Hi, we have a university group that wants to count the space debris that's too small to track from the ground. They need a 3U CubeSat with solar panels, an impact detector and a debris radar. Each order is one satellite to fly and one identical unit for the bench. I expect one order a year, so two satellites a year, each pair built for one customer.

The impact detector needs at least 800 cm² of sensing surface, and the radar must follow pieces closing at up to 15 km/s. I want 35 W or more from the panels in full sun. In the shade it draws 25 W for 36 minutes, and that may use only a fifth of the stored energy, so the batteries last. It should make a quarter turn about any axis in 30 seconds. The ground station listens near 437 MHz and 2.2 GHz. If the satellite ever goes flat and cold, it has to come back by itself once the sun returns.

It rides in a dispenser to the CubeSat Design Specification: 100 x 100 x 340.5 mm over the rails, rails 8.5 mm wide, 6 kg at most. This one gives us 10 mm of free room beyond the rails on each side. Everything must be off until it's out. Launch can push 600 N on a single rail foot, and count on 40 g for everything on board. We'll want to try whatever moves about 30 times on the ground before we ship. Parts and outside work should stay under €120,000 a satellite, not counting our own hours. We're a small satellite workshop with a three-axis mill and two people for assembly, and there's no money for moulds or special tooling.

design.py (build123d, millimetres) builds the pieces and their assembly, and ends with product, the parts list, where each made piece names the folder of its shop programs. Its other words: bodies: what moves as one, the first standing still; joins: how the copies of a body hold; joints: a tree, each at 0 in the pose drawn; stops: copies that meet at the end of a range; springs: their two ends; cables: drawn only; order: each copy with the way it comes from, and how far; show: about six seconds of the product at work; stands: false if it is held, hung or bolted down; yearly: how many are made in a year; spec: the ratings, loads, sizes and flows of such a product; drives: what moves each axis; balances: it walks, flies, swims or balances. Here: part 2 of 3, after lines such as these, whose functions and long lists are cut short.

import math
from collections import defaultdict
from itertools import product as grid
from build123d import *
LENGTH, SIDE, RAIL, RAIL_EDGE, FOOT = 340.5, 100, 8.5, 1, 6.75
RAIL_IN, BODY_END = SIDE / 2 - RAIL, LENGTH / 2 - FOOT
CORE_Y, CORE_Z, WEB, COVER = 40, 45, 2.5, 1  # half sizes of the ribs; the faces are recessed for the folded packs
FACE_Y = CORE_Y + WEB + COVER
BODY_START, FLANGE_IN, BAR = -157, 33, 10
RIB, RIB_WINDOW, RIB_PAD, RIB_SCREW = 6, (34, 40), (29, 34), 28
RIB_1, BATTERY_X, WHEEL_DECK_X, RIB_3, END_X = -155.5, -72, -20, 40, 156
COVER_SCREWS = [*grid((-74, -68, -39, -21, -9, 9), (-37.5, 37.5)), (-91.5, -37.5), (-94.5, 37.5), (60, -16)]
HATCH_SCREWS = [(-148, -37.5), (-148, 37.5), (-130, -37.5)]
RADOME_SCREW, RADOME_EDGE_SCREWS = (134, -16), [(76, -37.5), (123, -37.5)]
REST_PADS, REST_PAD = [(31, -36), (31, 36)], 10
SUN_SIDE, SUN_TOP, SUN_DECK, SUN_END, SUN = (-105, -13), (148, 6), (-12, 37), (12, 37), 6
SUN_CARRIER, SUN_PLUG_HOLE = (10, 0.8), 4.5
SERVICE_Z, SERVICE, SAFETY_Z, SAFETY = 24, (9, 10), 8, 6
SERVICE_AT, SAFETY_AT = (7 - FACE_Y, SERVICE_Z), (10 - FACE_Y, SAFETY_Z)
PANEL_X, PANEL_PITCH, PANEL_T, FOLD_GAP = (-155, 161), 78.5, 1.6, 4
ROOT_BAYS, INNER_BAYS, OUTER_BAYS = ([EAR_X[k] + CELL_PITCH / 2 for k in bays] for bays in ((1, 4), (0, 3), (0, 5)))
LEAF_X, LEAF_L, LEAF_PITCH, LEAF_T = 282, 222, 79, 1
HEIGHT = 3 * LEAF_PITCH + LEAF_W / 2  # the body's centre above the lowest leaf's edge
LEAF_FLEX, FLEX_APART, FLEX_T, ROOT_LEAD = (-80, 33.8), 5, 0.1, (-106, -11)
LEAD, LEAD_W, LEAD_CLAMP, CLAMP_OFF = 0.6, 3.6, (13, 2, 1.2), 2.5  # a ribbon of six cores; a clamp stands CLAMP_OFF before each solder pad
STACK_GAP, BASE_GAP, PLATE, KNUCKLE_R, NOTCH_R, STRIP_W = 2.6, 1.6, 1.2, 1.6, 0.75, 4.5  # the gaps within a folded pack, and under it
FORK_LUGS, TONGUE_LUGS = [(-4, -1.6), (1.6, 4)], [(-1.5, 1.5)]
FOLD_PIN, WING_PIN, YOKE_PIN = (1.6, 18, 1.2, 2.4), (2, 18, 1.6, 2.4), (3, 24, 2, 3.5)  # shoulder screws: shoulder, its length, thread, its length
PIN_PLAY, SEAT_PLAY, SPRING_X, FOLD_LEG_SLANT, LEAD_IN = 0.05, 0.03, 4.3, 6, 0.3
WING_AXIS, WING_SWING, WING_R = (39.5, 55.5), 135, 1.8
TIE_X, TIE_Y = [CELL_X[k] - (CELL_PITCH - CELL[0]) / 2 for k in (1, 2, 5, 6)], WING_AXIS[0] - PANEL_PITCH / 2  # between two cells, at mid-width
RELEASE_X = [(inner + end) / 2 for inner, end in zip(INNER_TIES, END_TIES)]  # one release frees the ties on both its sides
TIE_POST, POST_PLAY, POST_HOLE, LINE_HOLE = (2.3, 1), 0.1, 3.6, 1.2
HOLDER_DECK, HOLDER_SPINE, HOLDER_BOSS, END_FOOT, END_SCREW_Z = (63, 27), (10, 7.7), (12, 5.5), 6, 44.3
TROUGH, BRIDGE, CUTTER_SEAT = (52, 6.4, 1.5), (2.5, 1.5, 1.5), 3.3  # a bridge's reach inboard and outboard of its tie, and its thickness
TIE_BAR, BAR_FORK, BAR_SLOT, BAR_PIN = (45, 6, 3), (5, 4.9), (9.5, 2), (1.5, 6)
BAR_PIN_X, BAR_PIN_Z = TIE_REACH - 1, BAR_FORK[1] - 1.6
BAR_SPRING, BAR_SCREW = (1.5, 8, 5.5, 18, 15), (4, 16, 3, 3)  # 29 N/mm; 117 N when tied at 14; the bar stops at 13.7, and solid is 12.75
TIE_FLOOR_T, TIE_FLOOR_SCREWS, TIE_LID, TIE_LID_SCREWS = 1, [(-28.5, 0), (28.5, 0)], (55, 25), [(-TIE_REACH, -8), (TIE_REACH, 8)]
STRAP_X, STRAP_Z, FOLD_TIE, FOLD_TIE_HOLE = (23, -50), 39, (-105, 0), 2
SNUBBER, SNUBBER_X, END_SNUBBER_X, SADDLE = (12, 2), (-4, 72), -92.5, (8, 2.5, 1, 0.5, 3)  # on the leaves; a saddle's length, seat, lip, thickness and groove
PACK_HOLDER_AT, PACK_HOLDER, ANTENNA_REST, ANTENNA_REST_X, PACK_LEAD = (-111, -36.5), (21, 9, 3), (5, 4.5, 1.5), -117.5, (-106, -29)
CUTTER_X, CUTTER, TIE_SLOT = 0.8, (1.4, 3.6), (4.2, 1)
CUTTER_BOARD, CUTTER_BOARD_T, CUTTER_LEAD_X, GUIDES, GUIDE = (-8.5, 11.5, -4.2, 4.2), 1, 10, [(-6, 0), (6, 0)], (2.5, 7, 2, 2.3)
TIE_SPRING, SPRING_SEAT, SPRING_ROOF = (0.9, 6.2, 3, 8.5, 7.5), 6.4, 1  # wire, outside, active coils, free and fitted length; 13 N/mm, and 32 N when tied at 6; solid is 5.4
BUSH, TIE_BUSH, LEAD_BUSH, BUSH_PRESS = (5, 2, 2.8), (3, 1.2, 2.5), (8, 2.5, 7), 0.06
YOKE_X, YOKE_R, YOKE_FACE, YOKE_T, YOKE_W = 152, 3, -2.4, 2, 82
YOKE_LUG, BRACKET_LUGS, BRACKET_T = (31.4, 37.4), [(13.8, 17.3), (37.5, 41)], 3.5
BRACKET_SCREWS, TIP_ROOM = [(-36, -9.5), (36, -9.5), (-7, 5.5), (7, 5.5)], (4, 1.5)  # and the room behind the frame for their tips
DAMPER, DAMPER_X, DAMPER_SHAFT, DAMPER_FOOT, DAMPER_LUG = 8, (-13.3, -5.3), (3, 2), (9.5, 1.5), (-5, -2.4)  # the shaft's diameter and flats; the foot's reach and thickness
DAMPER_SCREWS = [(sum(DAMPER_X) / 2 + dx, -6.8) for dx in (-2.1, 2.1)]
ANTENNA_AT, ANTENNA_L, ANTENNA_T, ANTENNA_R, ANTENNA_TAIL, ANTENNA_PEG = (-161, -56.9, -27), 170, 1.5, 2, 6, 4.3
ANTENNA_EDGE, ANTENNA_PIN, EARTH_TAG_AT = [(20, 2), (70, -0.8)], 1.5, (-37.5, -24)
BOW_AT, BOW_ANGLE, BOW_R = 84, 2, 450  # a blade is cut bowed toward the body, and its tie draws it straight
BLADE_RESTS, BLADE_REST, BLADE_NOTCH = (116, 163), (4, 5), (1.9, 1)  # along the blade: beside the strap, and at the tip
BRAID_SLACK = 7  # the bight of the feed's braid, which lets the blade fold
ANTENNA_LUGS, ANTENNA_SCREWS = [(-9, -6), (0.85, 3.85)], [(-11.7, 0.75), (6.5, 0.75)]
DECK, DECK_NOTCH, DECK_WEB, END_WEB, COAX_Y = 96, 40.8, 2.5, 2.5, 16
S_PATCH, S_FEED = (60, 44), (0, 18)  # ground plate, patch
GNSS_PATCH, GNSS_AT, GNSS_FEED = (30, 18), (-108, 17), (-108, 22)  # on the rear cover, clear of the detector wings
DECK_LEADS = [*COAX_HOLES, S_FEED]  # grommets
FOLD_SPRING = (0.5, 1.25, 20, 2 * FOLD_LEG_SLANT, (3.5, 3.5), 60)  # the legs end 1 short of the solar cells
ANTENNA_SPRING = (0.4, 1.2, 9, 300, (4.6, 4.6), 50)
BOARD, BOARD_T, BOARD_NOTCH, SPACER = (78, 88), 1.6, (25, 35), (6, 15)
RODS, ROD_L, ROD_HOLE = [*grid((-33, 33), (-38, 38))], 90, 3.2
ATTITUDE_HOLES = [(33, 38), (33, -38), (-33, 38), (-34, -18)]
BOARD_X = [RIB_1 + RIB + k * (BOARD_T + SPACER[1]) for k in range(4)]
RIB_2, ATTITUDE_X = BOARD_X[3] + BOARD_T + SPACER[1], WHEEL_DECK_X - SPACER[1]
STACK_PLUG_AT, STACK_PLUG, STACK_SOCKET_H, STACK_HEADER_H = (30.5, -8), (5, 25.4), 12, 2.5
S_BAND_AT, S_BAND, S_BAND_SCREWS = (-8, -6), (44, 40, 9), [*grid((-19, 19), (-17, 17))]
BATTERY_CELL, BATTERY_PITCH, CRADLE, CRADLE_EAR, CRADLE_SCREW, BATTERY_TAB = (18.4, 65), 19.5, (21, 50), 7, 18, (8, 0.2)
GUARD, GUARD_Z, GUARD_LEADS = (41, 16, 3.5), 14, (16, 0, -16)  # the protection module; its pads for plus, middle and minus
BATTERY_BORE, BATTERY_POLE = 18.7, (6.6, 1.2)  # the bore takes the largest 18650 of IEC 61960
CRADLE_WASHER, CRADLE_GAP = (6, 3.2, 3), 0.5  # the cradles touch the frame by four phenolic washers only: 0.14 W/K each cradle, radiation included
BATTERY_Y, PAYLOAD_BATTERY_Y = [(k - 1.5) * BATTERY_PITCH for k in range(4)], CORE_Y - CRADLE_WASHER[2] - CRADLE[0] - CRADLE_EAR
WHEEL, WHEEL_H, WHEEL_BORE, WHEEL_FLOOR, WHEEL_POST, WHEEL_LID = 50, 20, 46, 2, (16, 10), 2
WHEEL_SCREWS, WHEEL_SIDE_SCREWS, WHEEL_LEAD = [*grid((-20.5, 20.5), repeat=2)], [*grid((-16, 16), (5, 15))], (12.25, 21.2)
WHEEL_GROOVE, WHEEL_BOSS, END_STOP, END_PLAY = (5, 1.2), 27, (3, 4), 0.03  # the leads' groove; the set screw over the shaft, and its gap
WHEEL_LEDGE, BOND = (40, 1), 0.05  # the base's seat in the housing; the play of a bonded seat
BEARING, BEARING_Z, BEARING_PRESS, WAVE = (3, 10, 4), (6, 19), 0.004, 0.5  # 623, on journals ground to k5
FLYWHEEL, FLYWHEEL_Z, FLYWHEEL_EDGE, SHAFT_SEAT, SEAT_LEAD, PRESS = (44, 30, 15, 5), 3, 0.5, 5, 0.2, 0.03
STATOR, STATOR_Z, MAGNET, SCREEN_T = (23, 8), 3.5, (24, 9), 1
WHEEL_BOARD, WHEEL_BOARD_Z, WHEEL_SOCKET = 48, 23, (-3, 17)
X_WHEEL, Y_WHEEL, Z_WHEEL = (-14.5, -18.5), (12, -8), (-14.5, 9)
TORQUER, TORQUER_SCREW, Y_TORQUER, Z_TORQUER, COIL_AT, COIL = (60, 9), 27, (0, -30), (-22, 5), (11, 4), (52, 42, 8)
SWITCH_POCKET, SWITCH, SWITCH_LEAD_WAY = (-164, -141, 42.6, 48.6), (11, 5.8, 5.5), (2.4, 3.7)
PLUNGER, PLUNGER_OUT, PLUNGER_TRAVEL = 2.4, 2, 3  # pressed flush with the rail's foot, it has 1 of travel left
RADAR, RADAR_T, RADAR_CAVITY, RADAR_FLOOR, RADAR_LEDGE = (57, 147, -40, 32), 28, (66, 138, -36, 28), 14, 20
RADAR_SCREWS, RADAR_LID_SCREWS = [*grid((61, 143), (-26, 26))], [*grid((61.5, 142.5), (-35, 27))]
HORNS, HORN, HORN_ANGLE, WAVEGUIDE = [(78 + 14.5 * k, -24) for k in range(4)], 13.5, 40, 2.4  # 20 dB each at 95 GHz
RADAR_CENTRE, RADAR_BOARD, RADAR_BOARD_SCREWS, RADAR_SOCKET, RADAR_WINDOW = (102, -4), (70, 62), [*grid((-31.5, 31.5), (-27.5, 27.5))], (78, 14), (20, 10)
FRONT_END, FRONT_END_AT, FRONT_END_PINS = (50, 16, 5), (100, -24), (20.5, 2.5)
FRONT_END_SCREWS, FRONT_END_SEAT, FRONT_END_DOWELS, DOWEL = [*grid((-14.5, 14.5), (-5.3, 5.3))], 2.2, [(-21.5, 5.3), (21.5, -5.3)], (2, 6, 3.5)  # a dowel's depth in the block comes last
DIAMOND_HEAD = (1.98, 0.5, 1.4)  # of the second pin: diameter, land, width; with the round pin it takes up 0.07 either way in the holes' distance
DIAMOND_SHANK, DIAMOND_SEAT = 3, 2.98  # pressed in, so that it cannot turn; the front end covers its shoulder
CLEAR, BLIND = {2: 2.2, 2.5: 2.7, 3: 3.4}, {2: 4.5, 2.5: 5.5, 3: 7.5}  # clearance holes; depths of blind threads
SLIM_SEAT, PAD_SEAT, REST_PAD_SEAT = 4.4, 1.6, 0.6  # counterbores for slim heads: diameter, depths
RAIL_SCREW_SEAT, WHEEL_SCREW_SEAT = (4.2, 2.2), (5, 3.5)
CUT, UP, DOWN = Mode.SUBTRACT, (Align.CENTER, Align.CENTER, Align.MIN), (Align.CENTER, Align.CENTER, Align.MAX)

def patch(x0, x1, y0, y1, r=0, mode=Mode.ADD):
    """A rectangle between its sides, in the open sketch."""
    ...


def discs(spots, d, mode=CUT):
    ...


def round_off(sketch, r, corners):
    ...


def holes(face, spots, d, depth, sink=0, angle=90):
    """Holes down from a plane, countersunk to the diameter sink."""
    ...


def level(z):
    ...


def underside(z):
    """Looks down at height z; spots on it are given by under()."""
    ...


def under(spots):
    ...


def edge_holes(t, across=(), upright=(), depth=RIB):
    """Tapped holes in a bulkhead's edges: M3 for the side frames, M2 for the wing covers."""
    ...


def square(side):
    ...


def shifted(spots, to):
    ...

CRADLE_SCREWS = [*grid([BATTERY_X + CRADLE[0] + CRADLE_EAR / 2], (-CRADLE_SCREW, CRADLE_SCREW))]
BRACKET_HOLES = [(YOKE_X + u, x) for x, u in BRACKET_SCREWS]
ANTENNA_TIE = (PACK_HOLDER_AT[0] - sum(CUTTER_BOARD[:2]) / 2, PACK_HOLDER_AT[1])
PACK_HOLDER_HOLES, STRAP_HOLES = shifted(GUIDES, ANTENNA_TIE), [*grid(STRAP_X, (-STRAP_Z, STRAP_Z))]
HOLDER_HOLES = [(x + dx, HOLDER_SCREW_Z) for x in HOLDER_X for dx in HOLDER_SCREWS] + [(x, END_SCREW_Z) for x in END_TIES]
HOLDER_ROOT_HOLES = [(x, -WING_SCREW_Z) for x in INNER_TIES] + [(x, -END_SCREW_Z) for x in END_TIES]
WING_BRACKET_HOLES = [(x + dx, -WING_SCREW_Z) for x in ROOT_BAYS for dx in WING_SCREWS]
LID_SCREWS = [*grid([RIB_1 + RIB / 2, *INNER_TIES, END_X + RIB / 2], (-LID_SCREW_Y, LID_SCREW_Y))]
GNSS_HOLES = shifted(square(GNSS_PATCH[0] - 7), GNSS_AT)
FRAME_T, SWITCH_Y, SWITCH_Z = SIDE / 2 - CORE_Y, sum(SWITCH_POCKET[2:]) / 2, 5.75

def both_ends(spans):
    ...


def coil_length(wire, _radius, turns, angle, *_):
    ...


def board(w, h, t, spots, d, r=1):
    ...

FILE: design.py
def make_cutter_board():
    """Its cutters are on top; a strap's spring bears on its back"""
    with BuildPart() as bare:
        with BuildSketch():
            patch(*CUTTER_BOARD, 1)
            SlotOverall(*TIE_SLOT, 90, mode=CUT)
            discs(GUIDES, GUIDE[0] + 0.2)
        extrude(amount=CUTTER_BOARD_T)
    return bare.part


def coil_spring(wire, outer, _coils, _free, fitted):
    """Its coils are shown as a tube"""
    return ring(outer, outer - 2 * wire, fitted)


def make_tie_spring():
    return coil_spring(*TIE_SPRING)


def make_bar_spring():
    return coil_spring(*BAR_SPRING)


def make_tie_post():
    """Bonded in a panel. Folded, three stand end to end on the holder and take the tie's pull"""
    return ring(*TIE_POST, PANEL_T + STACK_GAP)


def make_snubber():
    """Bonded on a board; it fills the gap to the next one in a folded pack"""
    return slab(*SNUBBER, STACK_GAP)


def make_low_snubber():
    """Fills the gap between a folded pack and the cover"""
    return slab(*SNUBBER, BASE_GAP)


def make_tie_saddle():
    """Its groove leads a strap round the root leaf's edge, at Y = 0, and lays it flat on the leaf's back, at Z = 0"""
    length, seat, lip, t, groove = SADDLE
    with BuildPart() as saddle:
        with BuildSketch(Plane.YZ):
            patch(-seat, lip, 0, t)
            patch(0, lip, -LEAF_T, t)
        extrude(amount=length / 2, both=True)
        Box(groove, 2 * seat, 2 * LEAF_T, mode=CUT)
        with BuildSketch(Plane.YZ) as section:
            patch(0, lip, -LEAF_T, 0)
            round_off(section, lip - 0.2, [(lip, 0)])
        extrude(amount=groove / 2, both=True)
    return saddle.part


def make_lead_clamp():
    """Bonded over a pair of flexes, or over a ribbon lead, to spare their solder joints"""
    w, h, t = LEAD_CLAMP
    with BuildPart() as clamp:
        Box(w, h, t, align=UP)
        Box(w - 2 * h, h, FLEX_T, align=UP, mode=CUT)
        Box(LEAD_W, h, LEAD, align=UP, mode=CUT)
    return clamp.part


def bush(d, bore, length):
    with BuildPart() as sleeve:
        with BuildSketch():
            Circle((d + BUSH_PRESS) / 2)
            Circle(bore / 2, mode=CUT)
        extrude(amount=length)
        chamfer(sleeve.edges().filter_by(GeomType.CIRCLE).group_by(SortBy.RADIUS)[-1].sort_by(Axis.Z)[0], LEAD_IN)
    return sleeve.part


def make_tie_bush():
    """Guards a strap in the frame, and lets it run out when cut"""
    return bush(*TIE_BUSH)


def make_grommet():
    """Guards a lead in a wall. It is threaded on before the plug is crimped, and the plug passes its seat"""
    return bush(*BUSH)


def make_lead_bush():
    """As the grommet, for the detector's lead through bracket, cover and frame"""
    return bush(*LEAD_BUSH)


# Antennas

def bow(s):
    """How far the free blade stands inward of straight, at s from its eye."""
    return (s - BOW_AT) * math.tan(math.radians(BOW_ANGLE))


def make_antenna():
    """A tapered blade of spring strip with its eye at the origin. The tail is its open stop, and its peg takes the spring and the feed's braid."""
    r, inner = ANTENNA_R, ANTENNA_EDGE[1][1]
    knees, tips = ([(s, u + bow(s)) for u in (-r, inner)] for s in (BOW_AT, ANTENNA_L))
    with BuildPart() as blade:
        with BuildSketch() as outline:
            Polygon((-ANTENNA_TAIL, -r), knees[0], *tips, knees[1], *ANTENNA_EDGE[::-1], (-ANTENNA_TAIL, r), align=None)
            round_off(outline, 0.5, [(-ANTENNA_TAIL, -r), (-ANTENNA_TAIL, r), *tips])
            round_off(outline, BOW_R, knees)
            discs([(0, 0)], ANTENNA_PIN + PIN_PLAY)
            discs([(-ANTENNA_PEG, 0)], ANTENNA_PIN)
        extrude(amount=ANTENNA_T)
    return blade.part


ANTENNA_BASE = (ANTENNA_AT[1] + DECK / 2, -ANTENNA_TAIL - 1)


def make_antenna_bracket():
    """Insulates the blade. X is the axis, Y outward; its wall is the open stop."""
    x0, x1, r = ANTENNA_LUGS[0][0], ANTENNA_LUGS[1][1], ANTENNA_R
    with BuildPart() as bracket:
        with BuildSketch(Plane.XY.offset(-2.5)):
            patch(ANTENNA_SCREWS[0][0] - 2.6, ANTENNA_SCREWS[1][0] + 2.6, *ANTENNA_BASE)
        extrude(amount=r + 5.5)
        with BuildSketch(level(r)):
            patch(x0, x1, ANTENNA_BASE[1], -r)
            patch(x0, -3.5, ANTENNA_BASE[1], -ANTENNA_SPRING[1] - ANTENNA_SPRING[0] / 2)
        extrude(amount=3)
        for a, b in ANTENNA_LUGS:
            with BuildSketch(Plane.YZ.offset(a)):
                Circle(r)
                patch(ANTENNA_BASE[1], 0, -r, r)
            extrude(amount=b - a)
        for x, n in ANTENNA_SCREWS:
            holes(Plane((x, ANTENNA_BASE[1], n), z_dir=(0, 1, 0)), [(0, 0)], CLEAR[2], 3)
        holes(Plane((x0, 0, 0), z_dir=(-1, 0, 0)), [(0, 0)], ANTENNA_PIN, x1 - x0, ANTENNA_PIN + 2 * LEAD_IN)
    return bracket.part


# Boards and battery

def bus_board(spots):
    """The stack's outline, with a harness notch in two edges."""
    with BuildPart() as bare:
        with BuildSketch() as outline:
            Rectangle(*BOARD)
            for s in (-1, 1):
                patch(-BOARD_NOTCH[0], BOARD_NOTCH[0], s * BOARD_NOTCH[1], s * BOARD[1], mode=CUT)
            fillet(outline.vertices(), 1)
            discs(spots, ROD_HOLE)
        extrude(amount=BOARD_T)
    return bare.part


def make_radio_board():
    with BuildPart() as bare:
        add(bus_board(RODS))
        holes(level(BOARD_T), shifted(S_BAND_SCREWS, S_BAND_AT), CLEAR[2], BOARD_T)
    return bare.part


def make_navigation_board():
    return bus_board(RODS)


def make_computer_board():
    return bus_board(RODS)


def make_power_board():
    return bus_board(RODS)


def make_detector_board():
    return bus_board(RODS)


def make_attitude_board():
    """Faces the battery, so its Y is turned over."""
    return bus_board(under(ATTITUDE_HOLES))


def make_spacer():
    with BuildPart() as spacer:
        with BuildSketch():
            Circle(SPACER[0] / 2)
            Circle(ROD_HOLE / 2, mode=CUT)
        extrude(amount=SPACER[1])
        chamfer(spacer.edges().filter_by(GeomType.CIRCLE).group_by(SortBy.RADIUS)[-1], LEAD_IN)
    return spacer.part


def cell_block(half, ears, h):
    """Four bores for 18650 cells, and two ears whose outer faces lie at ears. Z is upright."""
    t = CRADLE[0]
    with BuildPart() as block:
        with BuildSketch() as section:
            patch(-half, half, 0, t)
            for x0, x1 in both_ends([(ears - CRADLE_EAR, ears)]):
                patch(x0, x1, t, t + CRADLE_EAR)
            round_off(section, 6.5, [(CRADLE_EAR - ears, t), (ears - CRADLE_EAR, t)])
        extrude(amount=h / 2, both=True)
        holes(level(h / 2), [(y, t / 2) for y in BATTERY_Y], BATTERY_BORE, h, BATTERY_BORE + 0.4)
    return block.part


def make_battery_cradle():
    """Stands across the body, between the side frames."""
    ears = CORE_Y - CRADLE_WASHER[2]
    with BuildPart() as cradle:
        add(cell_block(CORE_Y - CRADLE_GAP, ears, CRADLE[1]))
        for s, z in grid((-1, 1), (-CRADLE_SCREW, CRADLE_SCREW)):
            holes(Plane((s * ears, CRADLE[0] + CRADLE_EAR / 2, z), z_dir=(s, 0, 0)), [(0, 0)], 3, BLIND[3])
    return cradle.part


def make_cradle_washer():
    """Keeps the heater's warmth in the cradle."""
    return ring(*CRADLE_WASHER)


def make_payload_cradle():
    """Hangs on the rear frame opposite the radar, by the same four holes, and balances it."""
    spots = shifted(RADAR_SCREWS, (-RADAR_CENTRE[0], 0))
    with BuildPart() as cradle:
        half = max(spots)[0] + CRADLE_EAR / 2
        add(cell_block(half, half, 2 * max(spots)[1] + CRADLE_EAR))
        holes(Plane.XZ.offset(-CRADLE[0] - CRADLE_EAR).rotated((180, 0, 0)), spots, 3, BLIND[3])
    return cradle.part


def battery_tab(length):
    with BuildPart() as tab:
        with BuildSketch():
            RectangleRounded(length, BATTERY_TAB[0], 2)
        extrude(amount=BATTERY_TAB[1])
    return tab.part


def make_battery_link():
    """Nickel-plated strip, which joins two pairs of cells in series"""
    return battery_tab(3 * BATTERY_PITCH + BATTERY_TAB[0])


def make_battery_terminal():
    return battery_tab(BATTERY_PITCH + BATTERY_TAB[0])


# Reaction wheels: Z is the axis

X_WHEEL_HOLES = shifted(WHEEL_SCREWS, X_WHEEL)
Y_WHEEL_HOLES = [(Y_WHEEL[0] + z, Y_WHEEL[1] + y) for y, z in WHEEL_SIDE_SCREWS]
Z_WHEEL_HOLES = shifted(WHEEL_SIDE_SCREWS, Z_WHEEL)
TORQUER_HOLES = shifted([(-TORQUER_SCREW, 0), (TORQUER_SCREW, 0)], Y_TORQUER) + shifted([(0, -TORQUER_SCREW), (0, TORQUER_SCREW)], Z_TORQUER)


def make_wheel_deck():
    """The wheels' bracket, a bulkhead: wheels on its top, torquers and the attitude board on its back."""
    with BuildPart() as deck:
        with BuildSketch():
            RectangleRounded(2 * CORE_Y, 2 * CORE_Z, 1)
            patch(-BOARD_NOTCH[0], BOARD_NOTCH[0], BOARD_NOTCH[1], SIDE / 2, 2.5, CUT)  # the harness is laid in from outside
            patch(X_WHEEL[0] + WHEEL / 2, BOARD_NOTCH[0], -SIDE / 2, -BOARD_NOTCH[1], 2.5, CUT)
            discs(X_WHEEL_HOLES + Y_WHEEL_HOLES + Z_WHEEL_HOLES, CLEAR[2.5])
            discs(TORQUER_HOLES, 2)
            discs(ATTITUDE_HOLES, 3)
        extrude(amount=RIB)
        holes(underside(0), under(X_WHEEL_HOLES + Y_WHEEL_HOLES + Z_WHEEL_HOLES), *WHEEL_SCREW_SEAT)
        edge_holes(RIB / 2, (-RIB_SCREW, RIB_SCREW), depth=BLIND[3])
    return deck.part


def lead_groove():
    """The motor's ribbon is potted in this groove of the floor, and up the pocket that it leaves in the wall."""
    with BuildSketch() as groove:
        SlotCenterPoint(Vector(WHEEL_LEAD) * 0.75, WHEEL_LEAD, WHEEL_GROOVE[0])
    extrude(level(WHEEL_FLOOR - WHEEL_GROOVE[1]) * groove.sketch_local, WHEEL_H, mode=CUT)


def make_wheel_housing():
    """Bolts down by its bottom or by one side. One bore centres both the lid and the base, which lies on its ledge."""
    with BuildPart() as housing:
        with BuildSketch():
            RectangleRounded(WHEEL, WHEEL, 3)
            Circle(WHEEL_LEDGE[0] / 2, mode=CUT)
        extrude(amount=WHEEL_H)
        holes(level(WHEEL_H), [(0, 0)], WHEEL_BORE, WHEEL_H - WHEEL_LEDGE[1], WHEEL_BORE + 2 * LEAD_IN)
        lead_groove()
        holes(level(WHEEL_H), WHEEL_SCREWS, 2.5, BLIND[3])
        holes(underside(0), WHEEL_SCREWS, 2.5, BLIND[2.5])
        for y, z in WHEEL_SIDE_SCREWS:
            holes(Plane((-WHEEL / 2, y, z), z_dir=(-1, 0, 0)), [(0, 0)], 2.5, BLIND[2.5])
    return housing.part


def make_wheel_base():
    """Floor and post, for the stator and the lower bearing. They lie in the magnets' field, so they are of laminate, which carries no eddy currents."""
    post, top = WHEEL_POST
    with BuildPart() as base:
        with BuildSketch(Plane.XZ):
            patch(0, WHEEL_LEDGE[0] / 2 - 0.2, 0.1, WHEEL_FLOOR)
            patch(0, (WHEEL_BORE - BOND) / 2, WHEEL_LEDGE[1], WHEEL_FLOOR)
            patch(0, post / 2 + 1, WHEEL_FLOOR, STATOR_Z)
            patch(0, post / 2, STATOR_Z, top)
        revolve(axis=Axis.Z)
        chamfer(base.edges().filter_by(GeomType.CIRCLE).sort_by(Axis.Z)[-1], LEAD_IN)
        lead_groove()
        holes(level(top), [(0, 0)], BEARING[1], BEARING[2], BEARING[1] + 2 * LEAD_IN)
        holes(level(top), [(0, 0)], BEARING[1] - 1.6, top)
    return base.part


def make_magnet_screen():
    """Iron that turns with the rotor and covers the magnets' open end. With it, deck and housings drag by under 0.05 mNm at 7,500 rpm."""
    return ring(FLYWHEEL[1] - BOND, MAGNET[0], SCREEN_T)


def make_wheel_lid():
    """Centred by its spigot; holds the upper bearing and its wave washer, and carries the driver board.

    The set screw in its boss is run down onto the shaft, backed off by END_PLAY and locked: at launch the rotor lifts no further.
    """
    foot, seat = BEARING_Z[1] - WHEEL_H, BEARING[2] + WAVE
    with BuildPart() as lid:
        Cylinder(WHEEL_BORE / 2 - 0.03, -foot, align=DOWN)
        chamfer(lid.edges().sort_by(Axis.Z)[0], LEAD_IN)
        with BuildSketch():
            RectangleRounded(WHEEL, WHEEL, 3)
        extrude(amount=WHEEL_LID)
        with Locations(*WHEEL_SCREWS):
            Cylinder(3, WHEEL_BOARD_Z - WHEEL_H, align=UP)
        Cylinder(7, WHEEL_BOSS - WHEEL_H, align=UP)
        holes(underside(foot), [(0, 0)], BEARING[1], seat, BEARING[1] + 2 * LEAD_IN)
        holes(underside(foot), [(0, 0)], BEARING[1] - 2.4, seat + 0.5)
        holes(underside(foot), [(0, 0)], END_STOP[0], WHEEL_BOSS - BEARING_Z[1])
        holes(underside(foot), WHEEL_SCREWS, CLEAR[2.5], seat)
        holes(underside(foot), under([WHEEL_LEAD]), WHEEL_GROOVE[0], seat)
    return lid.part


def make_flywheel():
    """A cup whose rim is also the magnets' back iron: 3.7e-5 kg m2, 29 mNms at 7,500 rpm.

    The built rotor is balanced to G 0.4 by spot-drilling the rim; the spots are left out
    """
    d, bore, h, web = FLYWHEEL
    with BuildPart() as wheel:
        Cylinder(d / 2, h, align=UP)
        chamfer(wheel.edges().filter_by(GeomType.CIRCLE), FLYWHEEL_EDGE)
        holes(underside(0), [(0, 0)], bore, h - web, bore + 2 * FLYWHEEL_EDGE)
        holes(underside(h - web), [(0, 0)], SHAFT_SEAT, web, SHAFT_SEAT + 2 * LEAD_IN)
    return wheel.part


# diameter and length of each step, from the lower journal up
JOURNAL = (BEARING[0] + BEARING_PRESS, BEARING[2])
SHAFT_STEPS = [JOURNAL, (4.4, 1), (7, 2), (SHAFT_SEAT + PRESS, FLYWHEEL[3]), (4.4, 1), JOURNAL]


def make_wheel_shaft():
    with BuildPart() as shaft:
        z = 0
        for d, h in SHAFT_STEPS:
            with Locations((0, 0, z)):
                Cylinder(d / 2, h, align=UP)
            z += h
        rims = shaft.edges().filter_by(GeomType.CIRCLE).group_by(Axis.Z)
        chamfer([rims[0][0], rims[-1][0]], LEAD_IN)
        chamfer(rims[4].sort_by(SortBy.RADIUS)[-1], SEAT_LEAD)
    return shaft.part


def make_wheel_board():
    with BuildPart() as bare:
        with BuildSketch():
            RectangleRounded(WHEEL_BOARD, WHEEL_BOARD, 2)
            discs(WHEEL_SCREWS, CLEAR[2.5])
            discs([(0, 0)], 15)
        extrude(amount=BOARD_T)
    return bare.part


# Radar: X and Y as on the front face, Z outward

def make_radar_block():
    """One transmitting and three receiving horns in front; a screened cavity behind."""
    x0, x1, y0, y1 = RADAR_CAVITY
    with BuildPart() as block:
        with BuildSketch():
            patch(*RADAR, 3)
        extrude(amount=-RADAR_T)
        with BuildSketch():
            patch(x0 + 3, x1, 0.3 - FLANGE_IN, RADOME_SCREW[1] + 4, 4)
        extrude(amount=WEB)
        with BuildSketch(level(-RADAR_T)):
            patch(*RADAR_CAVITY, 3)
        extrude(amount=RADAR_T - RADAR_LEDGE, mode=CUT)
        with BuildSketch(level(-RADAR_T)):
            patch(x0 + 8, x1 - 8, y0, y1, 3)
            patch(x0, x1, y0 + 8, y1 - 8, 3)
        extrude(amount=RADAR_T - RADAR_FLOOR, mode=CUT)
        holes(level(WEB), HORNS, WAVEGUIDE, WEB + RADAR_FLOOR, HORN, HORN_ANGLE)
        holes(level(WEB), [RADOME_SCREW], 2, BLIND[2])
        holes(underside(-RADAR_FLOOR), under(shifted(FRONT_END_SCREWS, FRONT_END_AT)), 2, BLIND[2])
        for at, d in zip(under(shifted(FRONT_END_DOWELS, FRONT_END_AT)), (DOWEL[0], DIAMOND_SEAT)):
            holes(underside(-RADAR_FLOOR), [at], d, DOWEL[2] + 0.7, d + 2 * LEAD_IN)
        holes(level(0), RADAR_SCREWS, 3, BLIND[3])
        holes(level(0), BRACKET_HOLES[:1], *TIP_ROOM)
        holes(underside(-RADAR_T), under(RADAR_LID_SCREWS), 2, BLIND[2])
        holes(underside(-RADAR_LEDGE), under(shifted(RADAR_BOARD_SCREWS, RADAR_CENTRE)), 2, BLIND[2])
    return block.part


RADAR_LID_T = 1.5


def make_radar_lid():
    with BuildPart() as lid:
        with BuildSketch():
            patch(*RADAR, 3)
            discs(RADAR_LID_SCREWS, CLEAR[2])
            with Locations(RADAR_SOCKET):
                RectangleRounded(*RADAR_WINDOW, 1, mode=CUT)
        extrude(amount=RADAR_LID_T)
    return lid.part


def make_radar_board():
    return board(*RADAR_BOARD, BOARD_T, RADAR_BOARD_SCREWS, CLEAR[2], 3)


# Bought parts

def slab(w, h, t):
    with BuildPart() as part:
        Box(w, h, t, align=UP)
    return part.part


def ring(d, bore, h):
    with BuildPart() as part:
        with BuildSketch():
            Circle(d / 2)
            Circle(bore / 2, mode=CUT)
        extrude(amount=h)
    return part.part


def screw(d, length, head, socket):
    """Slim-head or socket cap screw; head is its diameter and height."""
    with BuildPart() as part:
        Cylinder(d / 2, length, align=DOWN)
        Cylinder(head[0] / 2, head[1], align=UP)
        with BuildSketch(level(head[1])):
            RegularPolygon(socket / 2, 6, major_radius=False)
        extrude(amount=-0.6 * head[1], mode=CUT)
    return part.part


def make_slim_screw(length):
    return screw(2, length, (4, 0.5), 1.3)


def make_shoulder_screw(d, length, thread, tip, head=0):
    """The shoulder stands on Z = 0, and the thread points down."""
    with BuildPart() as part:
        Cylinder(thread / 2, tip, align=DOWN)
        Cylinder(d / 2, length, align=UP)
        if head:
            with Locations((0, 0, length)):
                Cylinder(head / 2, 1, align=UP)
        with BuildSketch(level(length + bool(head))):
            RegularPolygon(0.65, 6, major_radius=False)
        extrude(amount=-0.8, mode=CUT)
    return part.part


def make_end_stop():
    """ISO 4026 M3 x 4"""
    with BuildPart() as part:
        Cylinder(END_STOP[0] / 2, END_STOP[1], align=DOWN)
        chamfer(part.edges().sort_by(Axis.Z)[0], 0.35)
        with BuildSketch():
            RegularPolygon(0.75, 6, major_radius=False)
        extrude(amount=-1.2, mode=CUT)
    return part.part


def make_cap_screw(d, length):
    return screw(d, length, ({2: 3.8, 2.5: 4.5, 3: 5.5}[d], d), d - 0.5)


def make_frame_screw(length):
    """ISO 10642 M3"""
    with BuildPart() as part:
        Cylinder(1.5, length, align=DOWN)
        Cone(1.5, 3.36, 1.86, align=DOWN)
        with BuildSketch():
            RegularPolygon(1, 6, major_radius=False)
        extrude(amount=-1.1, mode=CUT)
    return part.part


def make_nut(d, flats, h):
    """ISO 4032"""
    with BuildPart() as part:
        with BuildSketch():
            RegularPolygon(flats / 2, 6, major_radius=False)
            Circle(d / 2, mode=CUT)
        extrude(amount=h)
    return part.part


def make_rod():
    with BuildPart() as part:
        Cylinder(1.5, ROD_L, align=DOWN)
    return part.part


def make_pin(d, length):
    with BuildPart() as part:
        Cylinder(d / 2, length, align=UP)
        chamfer(part.edges().sort_by(Axis.Z)[0], d / 10)
    return part.part


def make_diamond_pin():
    """A round shank, and a smaller head that is relieved along X and bears on two lands"""
    (d, length, shank), (head, land, width) = DOWEL, DIAMOND_HEAD
    with BuildPart() as part:
        Cylinder(DIAMOND_SHANK / 2, shank, align=UP)
        chamfer(part.edges().sort_by(Axis.Z)[0], d / 10)
        Cylinder(head / 2, length, align=UP)
        chamfer(part.edges().sort_by(Axis.Z)[-1], d / 10)
        with BuildSketch(level(shank)):
            Circle(d)
            flank = [(land / 2, -head / 2), (width / 2, 0), (land / 2, head / 2)]
            Polygon(*flank, *[(-x, -y) for x, y in flank], align=None, mode=CUT)
        extrude(amount=length - shank, mode=CUT)
    return part.part


def make_battery_cell():
    with BuildPart() as part:
        Cylinder(BATTERY_CELL[0] / 2, BATTERY_CELL[1] - BATTERY_POLE[1], align=UP)
        Cylinder(BATTERY_POLE[0] / 2, BATTERY_CELL[1], align=UP)
    return part.part


def make_cutter():
    with BuildPart() as part:
        Box(CUTTER[0], CUTTER[1], CUTTER[0], align=UP)
        fillet(part.edges().filter_by(Axis.Y).group_by(Axis.Z)[-1], 0.6)
    return part.part


def make_sun_sensor():
    """On its carrier, which is bonded behind a cover's window or onto an end face."""
    with BuildPart() as part:
        Box(SUN_CARRIER[0], *SUN_CARRIER, align=UP)
        Box(SUN, SUN, SUN_CARRIER[1] + COVER, align=UP)
    return part.part


def make_earth_tag():
    with BuildPart() as part:
        with BuildSketch():
            Circle(2.25)
            patch(-1.25, 1.25, -8, 0)
            Circle(CLEAR[2] / 2, mode=CUT)
        extrude(amount=0.3)
    return part.part


def make_s_band_transmitter():
    with BuildPart() as part:
        Box(*S_BAND, align=UP)
        holes(underside(0), S_BAND_SCREWS, 2, BLIND[2])
    return part.part


def make_radar_front_end():
    t = FRONT_END[2]
    with BuildPart() as part:
        Box(*FRONT_END, align=DOWN)
        Box(*FRONT_END_PINS, RADAR_LEDGE - RADAR_FLOOR, align=DOWN)
        holes(level(0), FRONT_END_SCREWS, CLEAR[2], t)
        holes(underside(-t), FRONT_END_SCREWS, SLIM_SEAT, FRONT_END_SEAT)
        holes(level(0), FRONT_END_DOWELS, DOWEL[0] + 0.02, t)
    return part.part


def make_patch_antenna(plate, ceramic):
    with BuildPart() as part:
        with BuildSketch():
            RectangleRounded(plate, plate, 2)
            discs(square(plate - 7), CLEAR[2])
        extrude(amount=BOARD_T)
        with BuildSketch():
            RectangleRounded(ceramic, ceramic, 3)
        extrude(amount=5)
    return part.part


def make_torquer_rod():
    length, d = TORQUER
    with BuildPart() as part:
        with Locations(Pos(0, 0, d / 2 + 0.3) * Rot(0, 90, 0)):
            Cylinder(d / 2, length - 14)
        with BuildSketch():
            for x0, x1 in both_ends([(length / 2 - 8, length / 2)]):
                patch(x0, x1, -d / 2, d / 2)
            discs([(-TORQUER_SCREW, 0), (TORQUER_SCREW, 0)], CLEAR[2])
        extrude(amount=2)
        with Locations((7 - length / 2, 0), (length / 2 - 7, 0)):
            Box(2.4, d + 0.2, d + 0.5, align=UP)
    return part.part

def make_torquer_coil():
    with BuildPart() as part:
        with BuildSketch():
            RectangleRounded(COIL[0], COIL[0], 9)
            RectangleRounded(COIL[1], COIL[1], 4, mode=CUT)
        extrude(amount=COIL[2])
    return part.part


def make_rail_switch():
    with BuildPart() as part:
        with BuildSketch(level(-SWITCH[2] / 2)):
            patch(0, SWITCH[0], -SWITCH[1] / 2, SWITCH[1] / 2, 1.5)
        extrude(amount=SWITCH[2])
        holes(Plane((0, 0, 0), z_dir=(-1, 0, 0)), [(0, 0)], PLUNGER + 0.05, 3 + PLUNGER_TRAVEL)
    return part.part


def make_damper():
    """X is the axis. It takes 30 mNm for each rad/s: the pack swings for 2 s and lands with 1 mJ; hot, with half the drag, with 10 mJ."""
    x0, x1 = DAMPER_X
    with BuildPart() as part:
        with Locations(Plane.YZ.offset(x0)):
            Cylinder(DAMPER / 2 - 0.1, x1 - x0, align=UP)
        with BuildSketch(level(-DAMPER / 2)):
            patch(x0, x1, -DAMPER_FOOT[0], YOKE_R)
            discs(DAMPER_SCREWS, CLEAR[2])
        extrude(amount=DAMPER_FOOT[1])
        holes(Plane.YZ.offset(x1), [(0, 0)], DAMPER_SHAFT[0] + PIN_PLAY, x1 - x0 - 1)
    return part.part


def make_damper_rotor():
    (d, flats), start = DAMPER_SHAFT, DAMPER_X[0] + 1.1
    with BuildPart() as part:
        with Locations(Plane.YZ.offset(start)):
            Cylinder(d / 2, DAMPER_LUG[1] - start, align=UP)
        with BuildSketch(Plane.YZ.offset(DAMPER_LUG[0] - 0.1)):
            for y0, y1 in both_ends([(flats / 2, d)]):
                patch(y0, y1, -d, d)
        extrude(amount=d, mode=CUT)
    return part.part


def make_safety_socket():
    """A switch that the remove-before-flight pin holds open; X runs out through the cover."""
    with BuildPart() as part:
        with BuildSketch():
            patch(-7, 5, -4, 4)
        extrude(amount=8.5)
        with Locations(Pos(5, 0, 4.5) * Rot(0, 90, 0)):
            Cylinder(SAFETY / 2, 5, align=UP)
        holes(Plane((10, 0, 4.5), z_dir=(1, 0, 0)), [(0, 0)], 3, 12)
    return part.part


def make_service_socket():
    with BuildPart() as part:
        Box(14, SERVICE[1], SERVICE[0], align=UP)
        with BuildSketch(Plane((7, 0, SERVICE[0] / 2), x_dir=(0, 1, 0), z_dir=(1, 0, 0))):
            Rectangle(SERVICE[1] - 2, SERVICE[0] - 2)
        extrude(amount=-5, mode=CUT)
    return part.part


# Assembly. Each copy is placed where it is fitted, so what follows is also the order of work.

PLACES, BODIES = defaultdict(list), defaultdict(list)
ORDER, JOINS, JOINTS, STOPS, SPRINGS, DRIVES, CABLES = [], [], [], [], [], [], []
ORBIT, BUS = Pos(0, 0, HEIGHT), "bus"
FRONT, REAR = ORBIT, ORBIT * Rot(180, 0, 0)
OVER, ALONG_X = Rot(180, 0, 0), Rot(0, 90, 0)


def point(frame, *xyz):
    return [round(v, 3) for v in (frame * Pos(*xyz)).position]


def heading(frame, *xyz):
    return [round(v, 4) + 0 for v in (frame * Pos(*xyz)).position - frame.position]


def station(x):
    """Across the body: X and Y are the body's y and z."""
    return ORBIT * Plane.YZ.offset(x).location


def face(half, y):
    """On a detector face: X and Y are the body's x and z, Z is outward."""
    return half * Plane.XZ.offset(y).location


def place(piece, body, frame):
    PLACES[piece].append(frame)
    BODIES[body].append(name := f"{piece}-{len(PLACES[piece])}")
    return name


def fit(steps, piece, frame, spots=((0, 0),), body=BUS, way=(0, 0, 1), travel=12, join=None):
    """Copies at the spots of a frame, put in together from way; join is (to what, how)."""
    names = [place(piece, body, frame * Pos(*spot)) for spot in spots]
    steps.append({"put": names, "from": heading(frame, *way), "travel": travel} if steps else {"put": names})
    JOINS.extend([name, *join] for name in names if join)
    return names[0] if len(names) == 1 else names


def bring(steps, name, group, frame, way=(0, 0, 1), travel=110):
    steps += [{"group": name, "steps": group}, {"put": ["@" + name], "from": heading(frame, *way), "travel": travel}]


def hinge(name, on, moves, frame, swing, open_stop, folded_stop, after=None):
    JOINTS.append({"name": name, "type": "hinge", "on": on, "moves": moves, "at": point(frame, 0, 0, 0), "axis": heading(frame, 1, 0, 0), "range": [0, swing], **({"after": after} if after else {})})
    STOPS.extend({"joint": name, "at": at, "between": list(pair)} for at, pair in ((0, open_stop), (swing, folded_stop)))


def spring(steps, piece, sizes, frame, on, moves, way=(0, 0, 1)):
    wire, radius, _, angle, legs, _ = sizes
    SPRINGS.append({"copy": fit(steps, piece, frame, body=on, way=way), "from": [on, point(frame, wire / 2, -legs[0], -radius)],
                    "to": [moves, point(frame * Rot(angle, 0, 0), coil_length(*sizes) - wire / 2, legs[1], -radius)]})


def hinge_pin(steps, piece, frame, body=BUS):
    """Through the spring, the near lug and the tongue, and screwed into the far lug."""
    fit(steps, piece, frame * Pos(FORK_LUGS[0][1], 0, 0) * ALONG_X, body=body, travel=FOLD_PIN[1] + FOLD_PIN[3] + 1)


def fold_pin(steps, frame, on, moves, fork):
    spring(steps, "Fold spring", FOLD_SPRING, frame * Pos(SPRING_X, 0, 0) * Rot(-FOLD_LEG_SLANT, 0, 0), on, moves)
    hinge_pin(steps, "Fold pin", frame, on if fork in BODIES[on] else moves)


def cable(d, finish, frame, path, bodies=(BUS,)):
    """A lead through the corners of path, bent at 3.3 diameters. bodies: one for each corner, the last repeated."""
    corners, through = [Vector(p) for p in path], []
    ways = [(b - a).normalized() for a, b in zip(corners, corners[1:])]
    for k, corner in enumerate(corners):
        before, after = ways[max(k - 1, 0)], ways[min(k, len(ways) - 1)]
        back = 3.3 * d * math.tan(math.radians(before.get_angle(after)) / 2)
        for p, way in [(corner - before * back, before), (corner + after * back, after)][:1 + (back > 0.01)]:
            through.append([bodies[min(k, len(bodies) - 1)], point(frame, *p), heading(frame, *way)])
    CABLES.append({"d": d, "finish": finish, "through": through})


def flex_loop(steps, frame, reach, bodies, boards):
    """Two polyimide flexes over a fold, out and back, soldered and clamped to both boards."""
    seat, free = (FLEX_T - STACK_GAP) / 2, reach - CLAMP_OFF - LEAD_CLAMP[1] / 2
    for s, body, name in zip((-1, 1), bodies, boards):
        fit(steps, "Lead clamp", frame, [(0, s * (reach - CLAMP_OFF), -STACK_GAP / 2)], body, join=(name, "glue"))
    way = [(0, -reach, seat), (0, -free, seat), (0, 0, 0), (1, free, seat), (1, reach, seat)]
    for x in (-FLEX_APART / 2, FLEX_APART / 2):
        CABLES.append({"d": FLEX_T, "finish": "#c98a2b plastic", "through": [[bodies[k], point(frame, x, u, n), heading(frame, 0, 1, 0)] for k, u, n in way]})


def board_stack():
    steps = []
    deck = fit(steps, "Antenna deck", station(-BODY_END))
    fit(steps, "Rod", station(0.5 - BODY_END + ROD_L), RODS)
    fit(steps, "Rib", station(RIB_1), travel=ROD_L)
    for piece, x in zip(("Radio board", "Navigation board", "Computer board", "Power board"), BOARD_X):
        top, card = station(x + BOARD_T), []
        name = fit(card, piece, station(x))
        if piece == "Radio board":
            fit(card, "S band transmitter", top, [S_BAND_AT], join=(name, "solder"))
            fit(card, "Slim screw 4", station(x) * OVER, under(shifted(S_BAND_SCREWS, S_BAND_AT)))
        if piece == "Computer board":
            fit(card, "Service socket", top * Pos(*SERVICE_AT) * Rot(0, 0, 180), join=(name, "solder"))
        if piece == "Power board":
            fit(card, "Safety socket", station(x) * Pos(*SAFETY_AT) * Rot(0, 180, 0), join=(name, "solder"))
            fit(card, "Stack header", station(x) * OVER, under([STACK_PLUG_AT]), join=(name, "solder"))
        else:
            fit(card, "Stack connector", top, [STACK_PLUG_AT], join=(name, "solder"))
        bring(steps, piece.lower(), card, top, travel=ROD_L)
        fit(steps, "Spacer", top, RODS, travel=ROD_L)
    fit(steps, "Stack rib", station(RIB_2))
    fit(steps, "Nut", station(RIB_2 + RIB), RODS)
    outside = station(-BODY_END) * OVER
    fit(steps, "Grommet", outside * Pos(0, 0, -BUSH[2]), under(DECK_LEADS), join=(deck, "press"))
    fit(steps, "S band patch", outside)
    fit(steps, "Slim screw 4", outside * Pos(0, 0, BOARD_T), square(S_PATCH[0] - 7))
    fit(steps, "Sun sensor", outside, under([SUN_DECK]), join=(deck, "glue"))
    for half in (FRONT, REAR):
        tag = half * Plane((-BODY_END, *EARTH_TAG_AT), x_dir=(0, -1, 0), z_dir=(-1, 0, 0)).location
        fit(steps, "Earth tag", tag)
        fit(steps, "Slim screw 3", tag, [(0, 0, 0.3)])
    return steps


def battery(piece="Battery cradle", frame=ORBIT * Pos(BATTERY_X, 0, 0) * Rot(0, 0, -90), halves=(FRONT, REAR), screws=CRADLE_SCREWS):
    steps = []
    cradle = fit(steps, piece, frame)
    for half in halves:
        fit(steps, "Cradle washer", face(half, CORE_Y - CRADLE_WASHER[2]), screws, join=(cradle, "glue"))
    middle, end = frame * Pos(0, CRADLE[0] / 2, 0), BATTERY_CELL[1] / 2
    pairs = [fit(steps, "Battery cell", middle * turn * Pos(0, 0, -end), [(y, 0) for y in ys], way=way, travel=60, join=(cradle, "glue"))
             for turn, ys, way in ((Pos(), BATTERY_Y[:2], (0, 0, 1)), (OVER, BATTERY_Y[2:], (0, 0, -1)))]
    for cell, y, turn in zip(pairs[0] + pairs[1], BATTERY_Y, (Pos(), Pos(), OVER, OVER)):
        fit(steps, "Cell ring", middle * turn, [(y, 0, end - BATTERY_POLE[1])], join=(cell, "glue"))
    link = fit(steps, "Battery link", middle * OVER * Pos(0, 0, end))
    for pair, y in zip(pairs, (-BATTERY_PITCH, BATTERY_PITCH)):
        terminal = fit(steps, "Battery terminal", middle, [(y, 0, end)])
        JOINS.extend([tab, cell, "weld"] for cell in pair for tab in (link, terminal))
    fit(steps, "Battery heater", frame * Rot(90, 0, 0), join=(cradle, "glue"))
    fit(steps, "Battery guard", frame * Pos(0, CRADLE[0], GUARD_Z) * Rot(-90, 0, 0), join=(cradle, "glue"))
    y = CRADLE[0] + GUARD[2] / 2
    for finish, x, s in zip(("red plastic", "orange plastic", "black plastic"), GUARD_LEADS, (1, -1, 1)):
        z = s * (end + BATTERY_TAB[1] + 0.55)
        cable(1.1, finish, frame, [(-x, CRADLE[0] / 2 + 2, z), (-x, y, z), (-x, y, GUARD_Z + s * GUARD[1] / 2)])
    return steps


def reaction_wheel(axis, frame):
    steps, rotor, body = [], [], f"{axis} flywheel"
    housing = fit(steps, "Wheel housing", frame)
    base = fit(steps, "Wheel base", frame, travel=22, join=(housing, "glue"))
    stator = fit(steps, "Wheel stator", frame, [(0, 0, STATOR_Z)], travel=20, join=(base, "glue"))
    wheel = fit(rotor, "Flywheel", frame, [(0, 0, FLYWHEEL_Z)], body)
    shaft = fit(rotor, "Wheel shaft", frame, [(0, 0, BEARING_Z[0])], body, (0, 0, -1), 22, (wheel, "press"))
    magnet = fit(rotor, "Wheel magnet ring", frame, [(0, 0, FLYWHEEL_Z + SCREEN_T)], body, (0, 0, -1), 14, (wheel, "glue"))
    fit(rotor, "Magnet screen", frame, [(0, 0, FLYWHEEL_Z)], body, (0, 0, -1), join=(magnet, "glue"))
    for z, way in zip(BEARING_Z, (-1, 1)):
        fit(rotor, "Bearing inner ring", frame, [(0, 0, z)], body, (0, 0, way), join=(shaft, "press"))
        rotor[-1]["put"].append(place("Bearing outer ring", BUS, frame * Pos(0, 0, z)))
    bring(steps, f"{axis} rotor", rotor, frame, travel=22)
    fit(steps, "Wave washer", frame, [(0, 0, BEARING_Z[1] + BEARING[2])])
    fit(steps, "Wheel lid", frame, [(0, 0, WHEEL_H)])
    fit(steps, "Wheel board", frame, [(0, 0, WHEEL_BOARD_Z)])
    fit(steps, "Wheel lid screw", frame * Pos(0, 0, WHEEL_BOARD_Z + BOARD_T), WHEEL_SCREWS)
    fit(steps, "End stop", frame, [(0, 0, BEARING_Z[1] + BEARING[2] + END_PLAY + END_STOP[1])])
    JOINTS.append({"name": f"{axis} wheel", "type": "hinge", "on": BUS, "moves": body, "at": point(frame, 0, 0, WHEEL_H / 2), "axis": heading(frame, 0, 0, 1)})
    DRIVES.append({"joint": f"{axis} wheel", "by": [stator, magnet], "rated": 0.002, "peak": 0.004, "speed": 45000, "brake": False})
    up, way, z = Vector(*WHEEL_LEAD), Vector(*WHEEL_LEAD).normalized(), WHEEL_FLOOR - WHEEL_GROOVE[1] + LEAD / 2
    cable(LEAD, "#c98a2b plastic", frame, [way * (STATOR[0] / 2 - 1.5) + (0, 0, STATOR_Z), way * (STATOR[0] / 2 + 0.5) + (0, 0, z), up + way + (0, 0, z), up + way + (0, 0, WHEEL_BOARD_Z)])
    return steps


WHEEL_FACE = WHEEL_DECK_X + RIB
WHEEL_FRAMES = {"x": station(WHEEL_FACE) * Pos(*X_WHEEL), "y": ORBIT * Pos(WHEEL_FACE + WHEEL / 2, *Y_WHEEL) * Rot(-90, 0, 0), "z": ORBIT * Pos(WHEEL_FACE + WHEEL / 2, *Z_WHEEL)}


def attitude_unit():
    steps, back = [], station(WHEEL_DECK_X) * OVER
    deck = fit(steps, "Wheel deck", station(WHEEL_DECK_X))
    for (axis, frame), spots in zip(WHEEL_FRAMES.items(), (X_WHEEL_HOLES, Y_WHEEL_HOLES, Z_WHEEL_HOLES)):
        bring(steps, f"{axis} wheel unit", reaction_wheel(axis, frame), station(0), travel=60)
        fit(steps, "Wheel screw", back * Pos(0, 0, -WHEEL_SCREW_SEAT[1]), under(spots))
    for at, turn in zip(under([Y_TORQUER, Z_TORQUER]), (0, 90)):
        fit(steps, "Torquer rod", back * Pos(*at) * Rot(0, 0, turn))
    fit(steps, "Slim screw 6", back * Pos(0, 0, 2), under(TORQUER_HOLES))
    fit(steps, "Torquer coil", back, under([COIL_AT]), join=(deck, "glue"))
    fit(steps, "Spacer", back, under(ATTITUDE_HOLES))
    fit(steps, "Attitude board", back, [(0, 0, SPACER[1])])
    fit(steps, "Spacer screw", back * Pos(0, 0, SPACER[1] + BOARD_T), under(ATTITUDE_HOLES), travel=24)
    return steps


def payload_rib():
    steps = []
    fit(steps, "Rib", station(RIB_3))
    fit(steps, "Detector board", station(RIB_3 + RIB))
    fit(steps, "Board screw", station(RIB_3 + RIB + BOARD_T), RODS)
    fit(steps, "Nut", station(RIB_3) * OVER, RODS)
    return steps


def end_plate():
    steps, outside = [], station(END_X + RIB)
    plate = fit(steps, "End plate", station(END_X))
    fit(steps, "Sun sensor", outside, [SUN_END], join=(plate, "glue"))
    return steps


def radar():
    steps, front = [], face(FRONT, CORE_Y)
    inside, floor = front * Pos(*RADAR_CENTRE, -RADAR_LEDGE) * OVER, front * Pos(*FRONT_END_AT, -RADAR_FLOOR)
    block = fit(steps, "Radar block", front)
    seat, (first, second) = floor * Pos(0, 0, DOWEL[2]) * OVER, under(FRONT_END_DOWELS)
    line = math.degrees(math.atan2(second[1] - first[1], second[0] - first[0]))  # the diamond pin's lands stand square to this line
    fit(steps, "Dowel", seat, [first], travel=20, join=(block, "press"))
    fit(steps, "Diamond pin", seat * Pos(*second) * Rot(0, 0, line), travel=20, join=(block, "press"))
    front_end = fit(steps, "Radar front end", floor, way=(0, 0, -1), travel=20)
    fit(steps, "Slim screw 6", floor * Pos(0, 0, FRONT_END_SEAT - FRONT_END[2]) * OVER, under(FRONT_END_SCREWS), travel=20)
    fit(steps, "Radar board", inside, travel=20, join=(front_end, "solder"))
    fit(steps, "Slim screw 4", inside * Pos(0, 0, BOARD_T), RADAR_BOARD_SCREWS)
    fit(steps, "Radar lid", front, [(0, 0, -RADAR_T - RADAR_LID_T)], way=(0, 0, -1))
    fit(steps, "Slim screw 4", front * Pos(0, 0, -RADAR_T - RADAR_LID_T) * OVER, under(RADAR_LID_SCREWS))
    return steps


def cutters(steps, board, top, body=BUS):
    for x in (-CUTTER_X, CUTTER_X):
        fit(steps, "Line cutter", top, [(x, 0)], body, join=(board, "solder"))


def cutter_board(steps, frame, way=(0, 0, 1)):
    card = []
    cutters(card, fit(card, "Cutter board", frame), frame * Pos(0, 0, CUTTER_BOARD_T) * Rot(0, 0, 90))
    bring(steps, f"cutters {len(PLACES['Cutter board'])}", card, frame, way, 16)


RELEASE_DEPTH = SPRING_ROOF + TIE_SPRING[4]  # of a floating board, behind its wall's outer face


def release(steps, wall):
    """A spring, and the cutter board that it presses against its guide screws' heads. Z runs inward from the wall's outer face."""
    fit(steps, "Tie spring", wall, [(0, 0, SPRING_ROOF)])
    cutter_board(steps, wall * Pos(0, 0, RELEASE_DEPTH))
    fit(steps, "Guide screw", wall * Pos(0, 0, WEB), GUIDES)


def side_frame(half, side):
    steps, frame, body = [], face(half, CORE_Y), f"{side} plunger"
    rail = fit(steps, "Side frame", frame)
    fit(steps, "Tie bush", face(half, FACE_Y - TIE_BUSH[2]), STRAP_HOLES, join=(rail, "press"))
    for x, turn in zip(STRAP_X, (0, 180)):
        release(steps, frame * Pos(x, -STRAP_Z, WEB) * OVER * Rot(0, 0, turn))
    seat = frame * Pos(SWITCH_POCKET[0], SWITCH_Y, SWITCH_Z)
    switch, plunger = place("Rail switch", BUS, seat), place("Rail switch plunger", body, seat * Pos(3, 0, 0) * Rot(0, -90, 0))
    steps.append({"put": [switch, plunger], "path": [heading(frame, 10, 0, 0), heading(frame, 0, 0, -12)]})
    JOINS.append([switch, rail, "glue"])
    fit(steps, "Switch stop", seat, [(SWITCH[0], 0, -SWITCH[2] / 2)], way=(0, 0, -1), join=(rail, "glue"))
    JOINTS.append({"name": f"{side} rail switch", "type": "slide", "on": BUS, "moves": body, "at": point(seat, 0, 0, 0), "axis": [1, 0, 0], "range": [0, PLUNGER_TRAVEL], "holds_by": [switch, plunger]})
    return steps


def tie_bar(floor):
    """The bar, which its spring holds on the trough's floor. Z runs inward from the floor's seat."""
    steps, outward = [], floor * OVER
    bar = fit(steps, "Tie bar", outward)
    fit(steps, "Bar pin", outward * Plane.XZ.offset(-TIE_BAR[1] / 2).location, [(-BAR_PIN_X, BAR_PIN_Z), (BAR_PIN_X, BAR_PIN_Z)], join=(bar, "press"))
    fit(steps, "Tie floor", floor)
    fit(steps, "Bar spring", floor, [(0, 0, TIE_FLOOR_T)])
    fit(steps, "Bar screw", floor, travel=22)
    return steps


def wing_face(half, side):
    """Root brackets and tie holders. Gives the brackets and a holder on which the wing rests."""
    brackets = [fit(ORDER, "Wing bracket", half, [(x, *WING_AXIS)]) for x in ROOT_BAYS]
    for piece, x, turn in zip(("Wing tie holder", "Far tie holder"), RELEASE_X, (90, -90)):
        steps, frame, middle = [], half * Pos(x, 0, CORE_Z), half * Pos(x, TIE_Y, CORE_Z)
        holder, floor = fit(steps, piece, frame), middle * Pos(0, 0, -HOLDER_SPINE[1]) * OVER
        bring(steps, f"{side} {piece.lower()} bar", tie_bar(floor), floor)
        fit(steps, "Slim screw 4", floor * Pos(0, 0, TIE_FLOOR_T), TIE_FLOOR_SCREWS)
        seat = middle * Pos(0, 0, -CUTTER_SEAT) * Rot(0, 0, turn)
        cutter_board(steps, seat)
        fit(steps, "Slim screw 3", seat * Pos(0, 0, CUTTER_BOARD_T), GUIDES)
        bring(ORDER, f"{side} {piece.lower()}", steps, frame, travel=40)
    fit(ORDER, "Rail screw", face(half * OVER, SIDE / 2 - RAIL_SCREW_SEAT[1]), WING_BRACKET_HOLES + HOLDER_ROOT_HOLES)
    fit(ORDER, "Rail screw", face(half, SIDE / 2 - RAIL_SCREW_SEAT[1]), HOLDER_HOLES)
    return brackets, holder


def cover_unit(piece, frame, sun):
    steps = []
    name = fit(steps, piece, frame)
    fit(steps, "Sun sensor", frame, [(*sun, -SUN_CARRIER[1])], way=(0, 0, -1), join=(name, "glue"))
    return steps, name


def wing_cover(half, side):
    """It goes on last, from the side and under the open wing: until then every socket lies open in the two channels."""
    top = half * Pos(0, 0, CORE_Z)
    steps, _ = cover_unit("Wing cover", top, SUN_TOP)
    ORDER.extend([{"group": f"{side} cover", "steps": steps}, {"put": [f"@{side} cover"], "path": [heading(top, 0, 0, 5.5), heading(top, 0, -20, 0), heading(top, 0, -80, 80)]}])
    fit(ORDER, "Slim screw 4", top * Pos(0, 0, COVER), LID_SCREWS)
    for x in RELEASE_X:
        fit(ORDER, "Tie lid", top, [(x, TIE_Y)])
        fit(ORDER, "Slim screw 4", top * Pos(x, TIE_Y, COVER), TIE_LID_SCREWS)


def detector_face(half, cover):
    """Covers and their fittings. Gives the detector's bracket and a pad on which the pack rests."""
    web, outside = face(half, CORE_Y + WEB), face(half, FACE_Y)
    steps, name = cover_unit(cover, web, SUN_SIDE)
    if cover == "Rear cover":
        fit(steps, "Grommet", outside, [(*GNSS_FEED, -BUSH[2])], join=(name, "press"))
        fit(steps, "Navigation patch", outside, [GNSS_AT])
        fit(steps, "Slim screw 6", outside * Pos(0, 0, BOARD_T), GNSS_HOLES)
        fit(steps, "Small nut", web * OVER, under(GNSS_HOLES))
    bring(ORDER, f"{cover.lower()} unit", steps, web, travel=20)
    fit(ORDER, "Hatch", web)
    fit(ORDER, "Slim screw 3", outside, COVER_SCREWS + HATCH_SCREWS)
    pads = fit(ORDER, "Rest pad", outside, REST_PADS)
    fit(ORDER, "Slim screw 4", outside * Pos(0, 0, BASE_GAP - REST_PAD_SEAT), REST_PADS)
    bridge = outside * Pos(*ANTENNA_TIE, PACK_HOLDER[2] + CUTTER_BOARD_T)
    fit(ORDER, "Pack tie holder", outside, [ANTENNA_TIE])
    cutter_board(ORDER, bridge * OVER, (0, 0, -1))
    fit(ORDER, "Holder screw", bridge, GUIDES)
    fit(ORDER, "Grommet", outside, [(*PACK_LEAD, -BUSH[2])], join=(name, "press"))
    bracket = fit(ORDER, "Detector bracket", yoke_frame(half))
    fit(ORDER, "Bracket screw", outside * Pos(0, 0, BRACKET_T), BRACKET_HOLES)
    return bracket, pads[0]


def antenna(half, side, rest, folded):
    """It folds last, onto the folded detector pack, until its tip lies in rest."""
    steps, body = [], f"{side} blade"
    frame = half * Plane(ANTENNA_AT, x_dir=(0, 0, 1), z_dir=(1, 0, 0)).location
    bracket = fit(steps, "Antenna bracket", frame)
    blade_steps = []
    blade = fit(blade_steps, "Antenna", frame * Plane.YZ.offset(-ANTENNA_T / 2).location, body=body)
    fit(blade_steps, "Antenna peg", frame * Pos(ANTENNA_T / 2, -ANTENNA_PEG, 0) * Rot(0, -90, 0), body=body, join=(blade, "press"))
    bring(steps, body, blade_steps, frame, (0, 1, 0), 12)
    spring(steps, "Antenna spring", ANTENNA_SPRING, frame * Pos(ANTENNA_LUGS[0][1] + 0.2, 0, 0) * Rot(270, 0, 0), BUS, body, way=(0, 1, 1))
    fit(steps, "Antenna pin", frame * Pos(ANTENNA_LUGS[1][1], 0, 0) * Rot(0, -90, 0), travel=14, join=(bracket, "press"))
    bring(ORDER, f"{side} antenna unit", steps, frame, (0, 1, 0), 20)
    fit(ORDER, "Slim screw 6", frame * Pos(0, ANTENNA_BASE[1], 0) * Rot(-90, 0, 0), under(ANTENNA_SCREWS))
    touch = BLADE_RESTS[1] + BLADE_REST[0] / 2
    hinge(f"{side} antenna", BUS, body, frame, round(math.degrees(math.atan2(touch, bow(touch))), 2), (blade, bracket), (blade, rest), folded)
    (y, z), x, peg = EARTH_TAG_AT, -BODY_END - 0.8, Vector(ANTENNA_AT) + (0, ANTENNA_PEG, -4.5)
    cable(0.8, "black plastic", half, [*into(RADIO_X, -COAX_Y, -1)[::-1], (RIB_1, -COAX_Y, -SUN_DECK[1]), (x - 2.6, -COAX_Y, -SUN_DECK[1]), (x - 2.6, y + 12, -SUN_DECK[1]), (x, y + 5, z - 7), (x, y, z - 7)])
    cable(0.5, "copper", half, [(x, y, z - 7), (x - 1, y - 4, z - 7), (x - 5, y - 9, peg.Z - BRAID_SLACK), peg + (-5, 1, 0), peg + (-1, 0, 0)], [BUS] * 3 + [body])
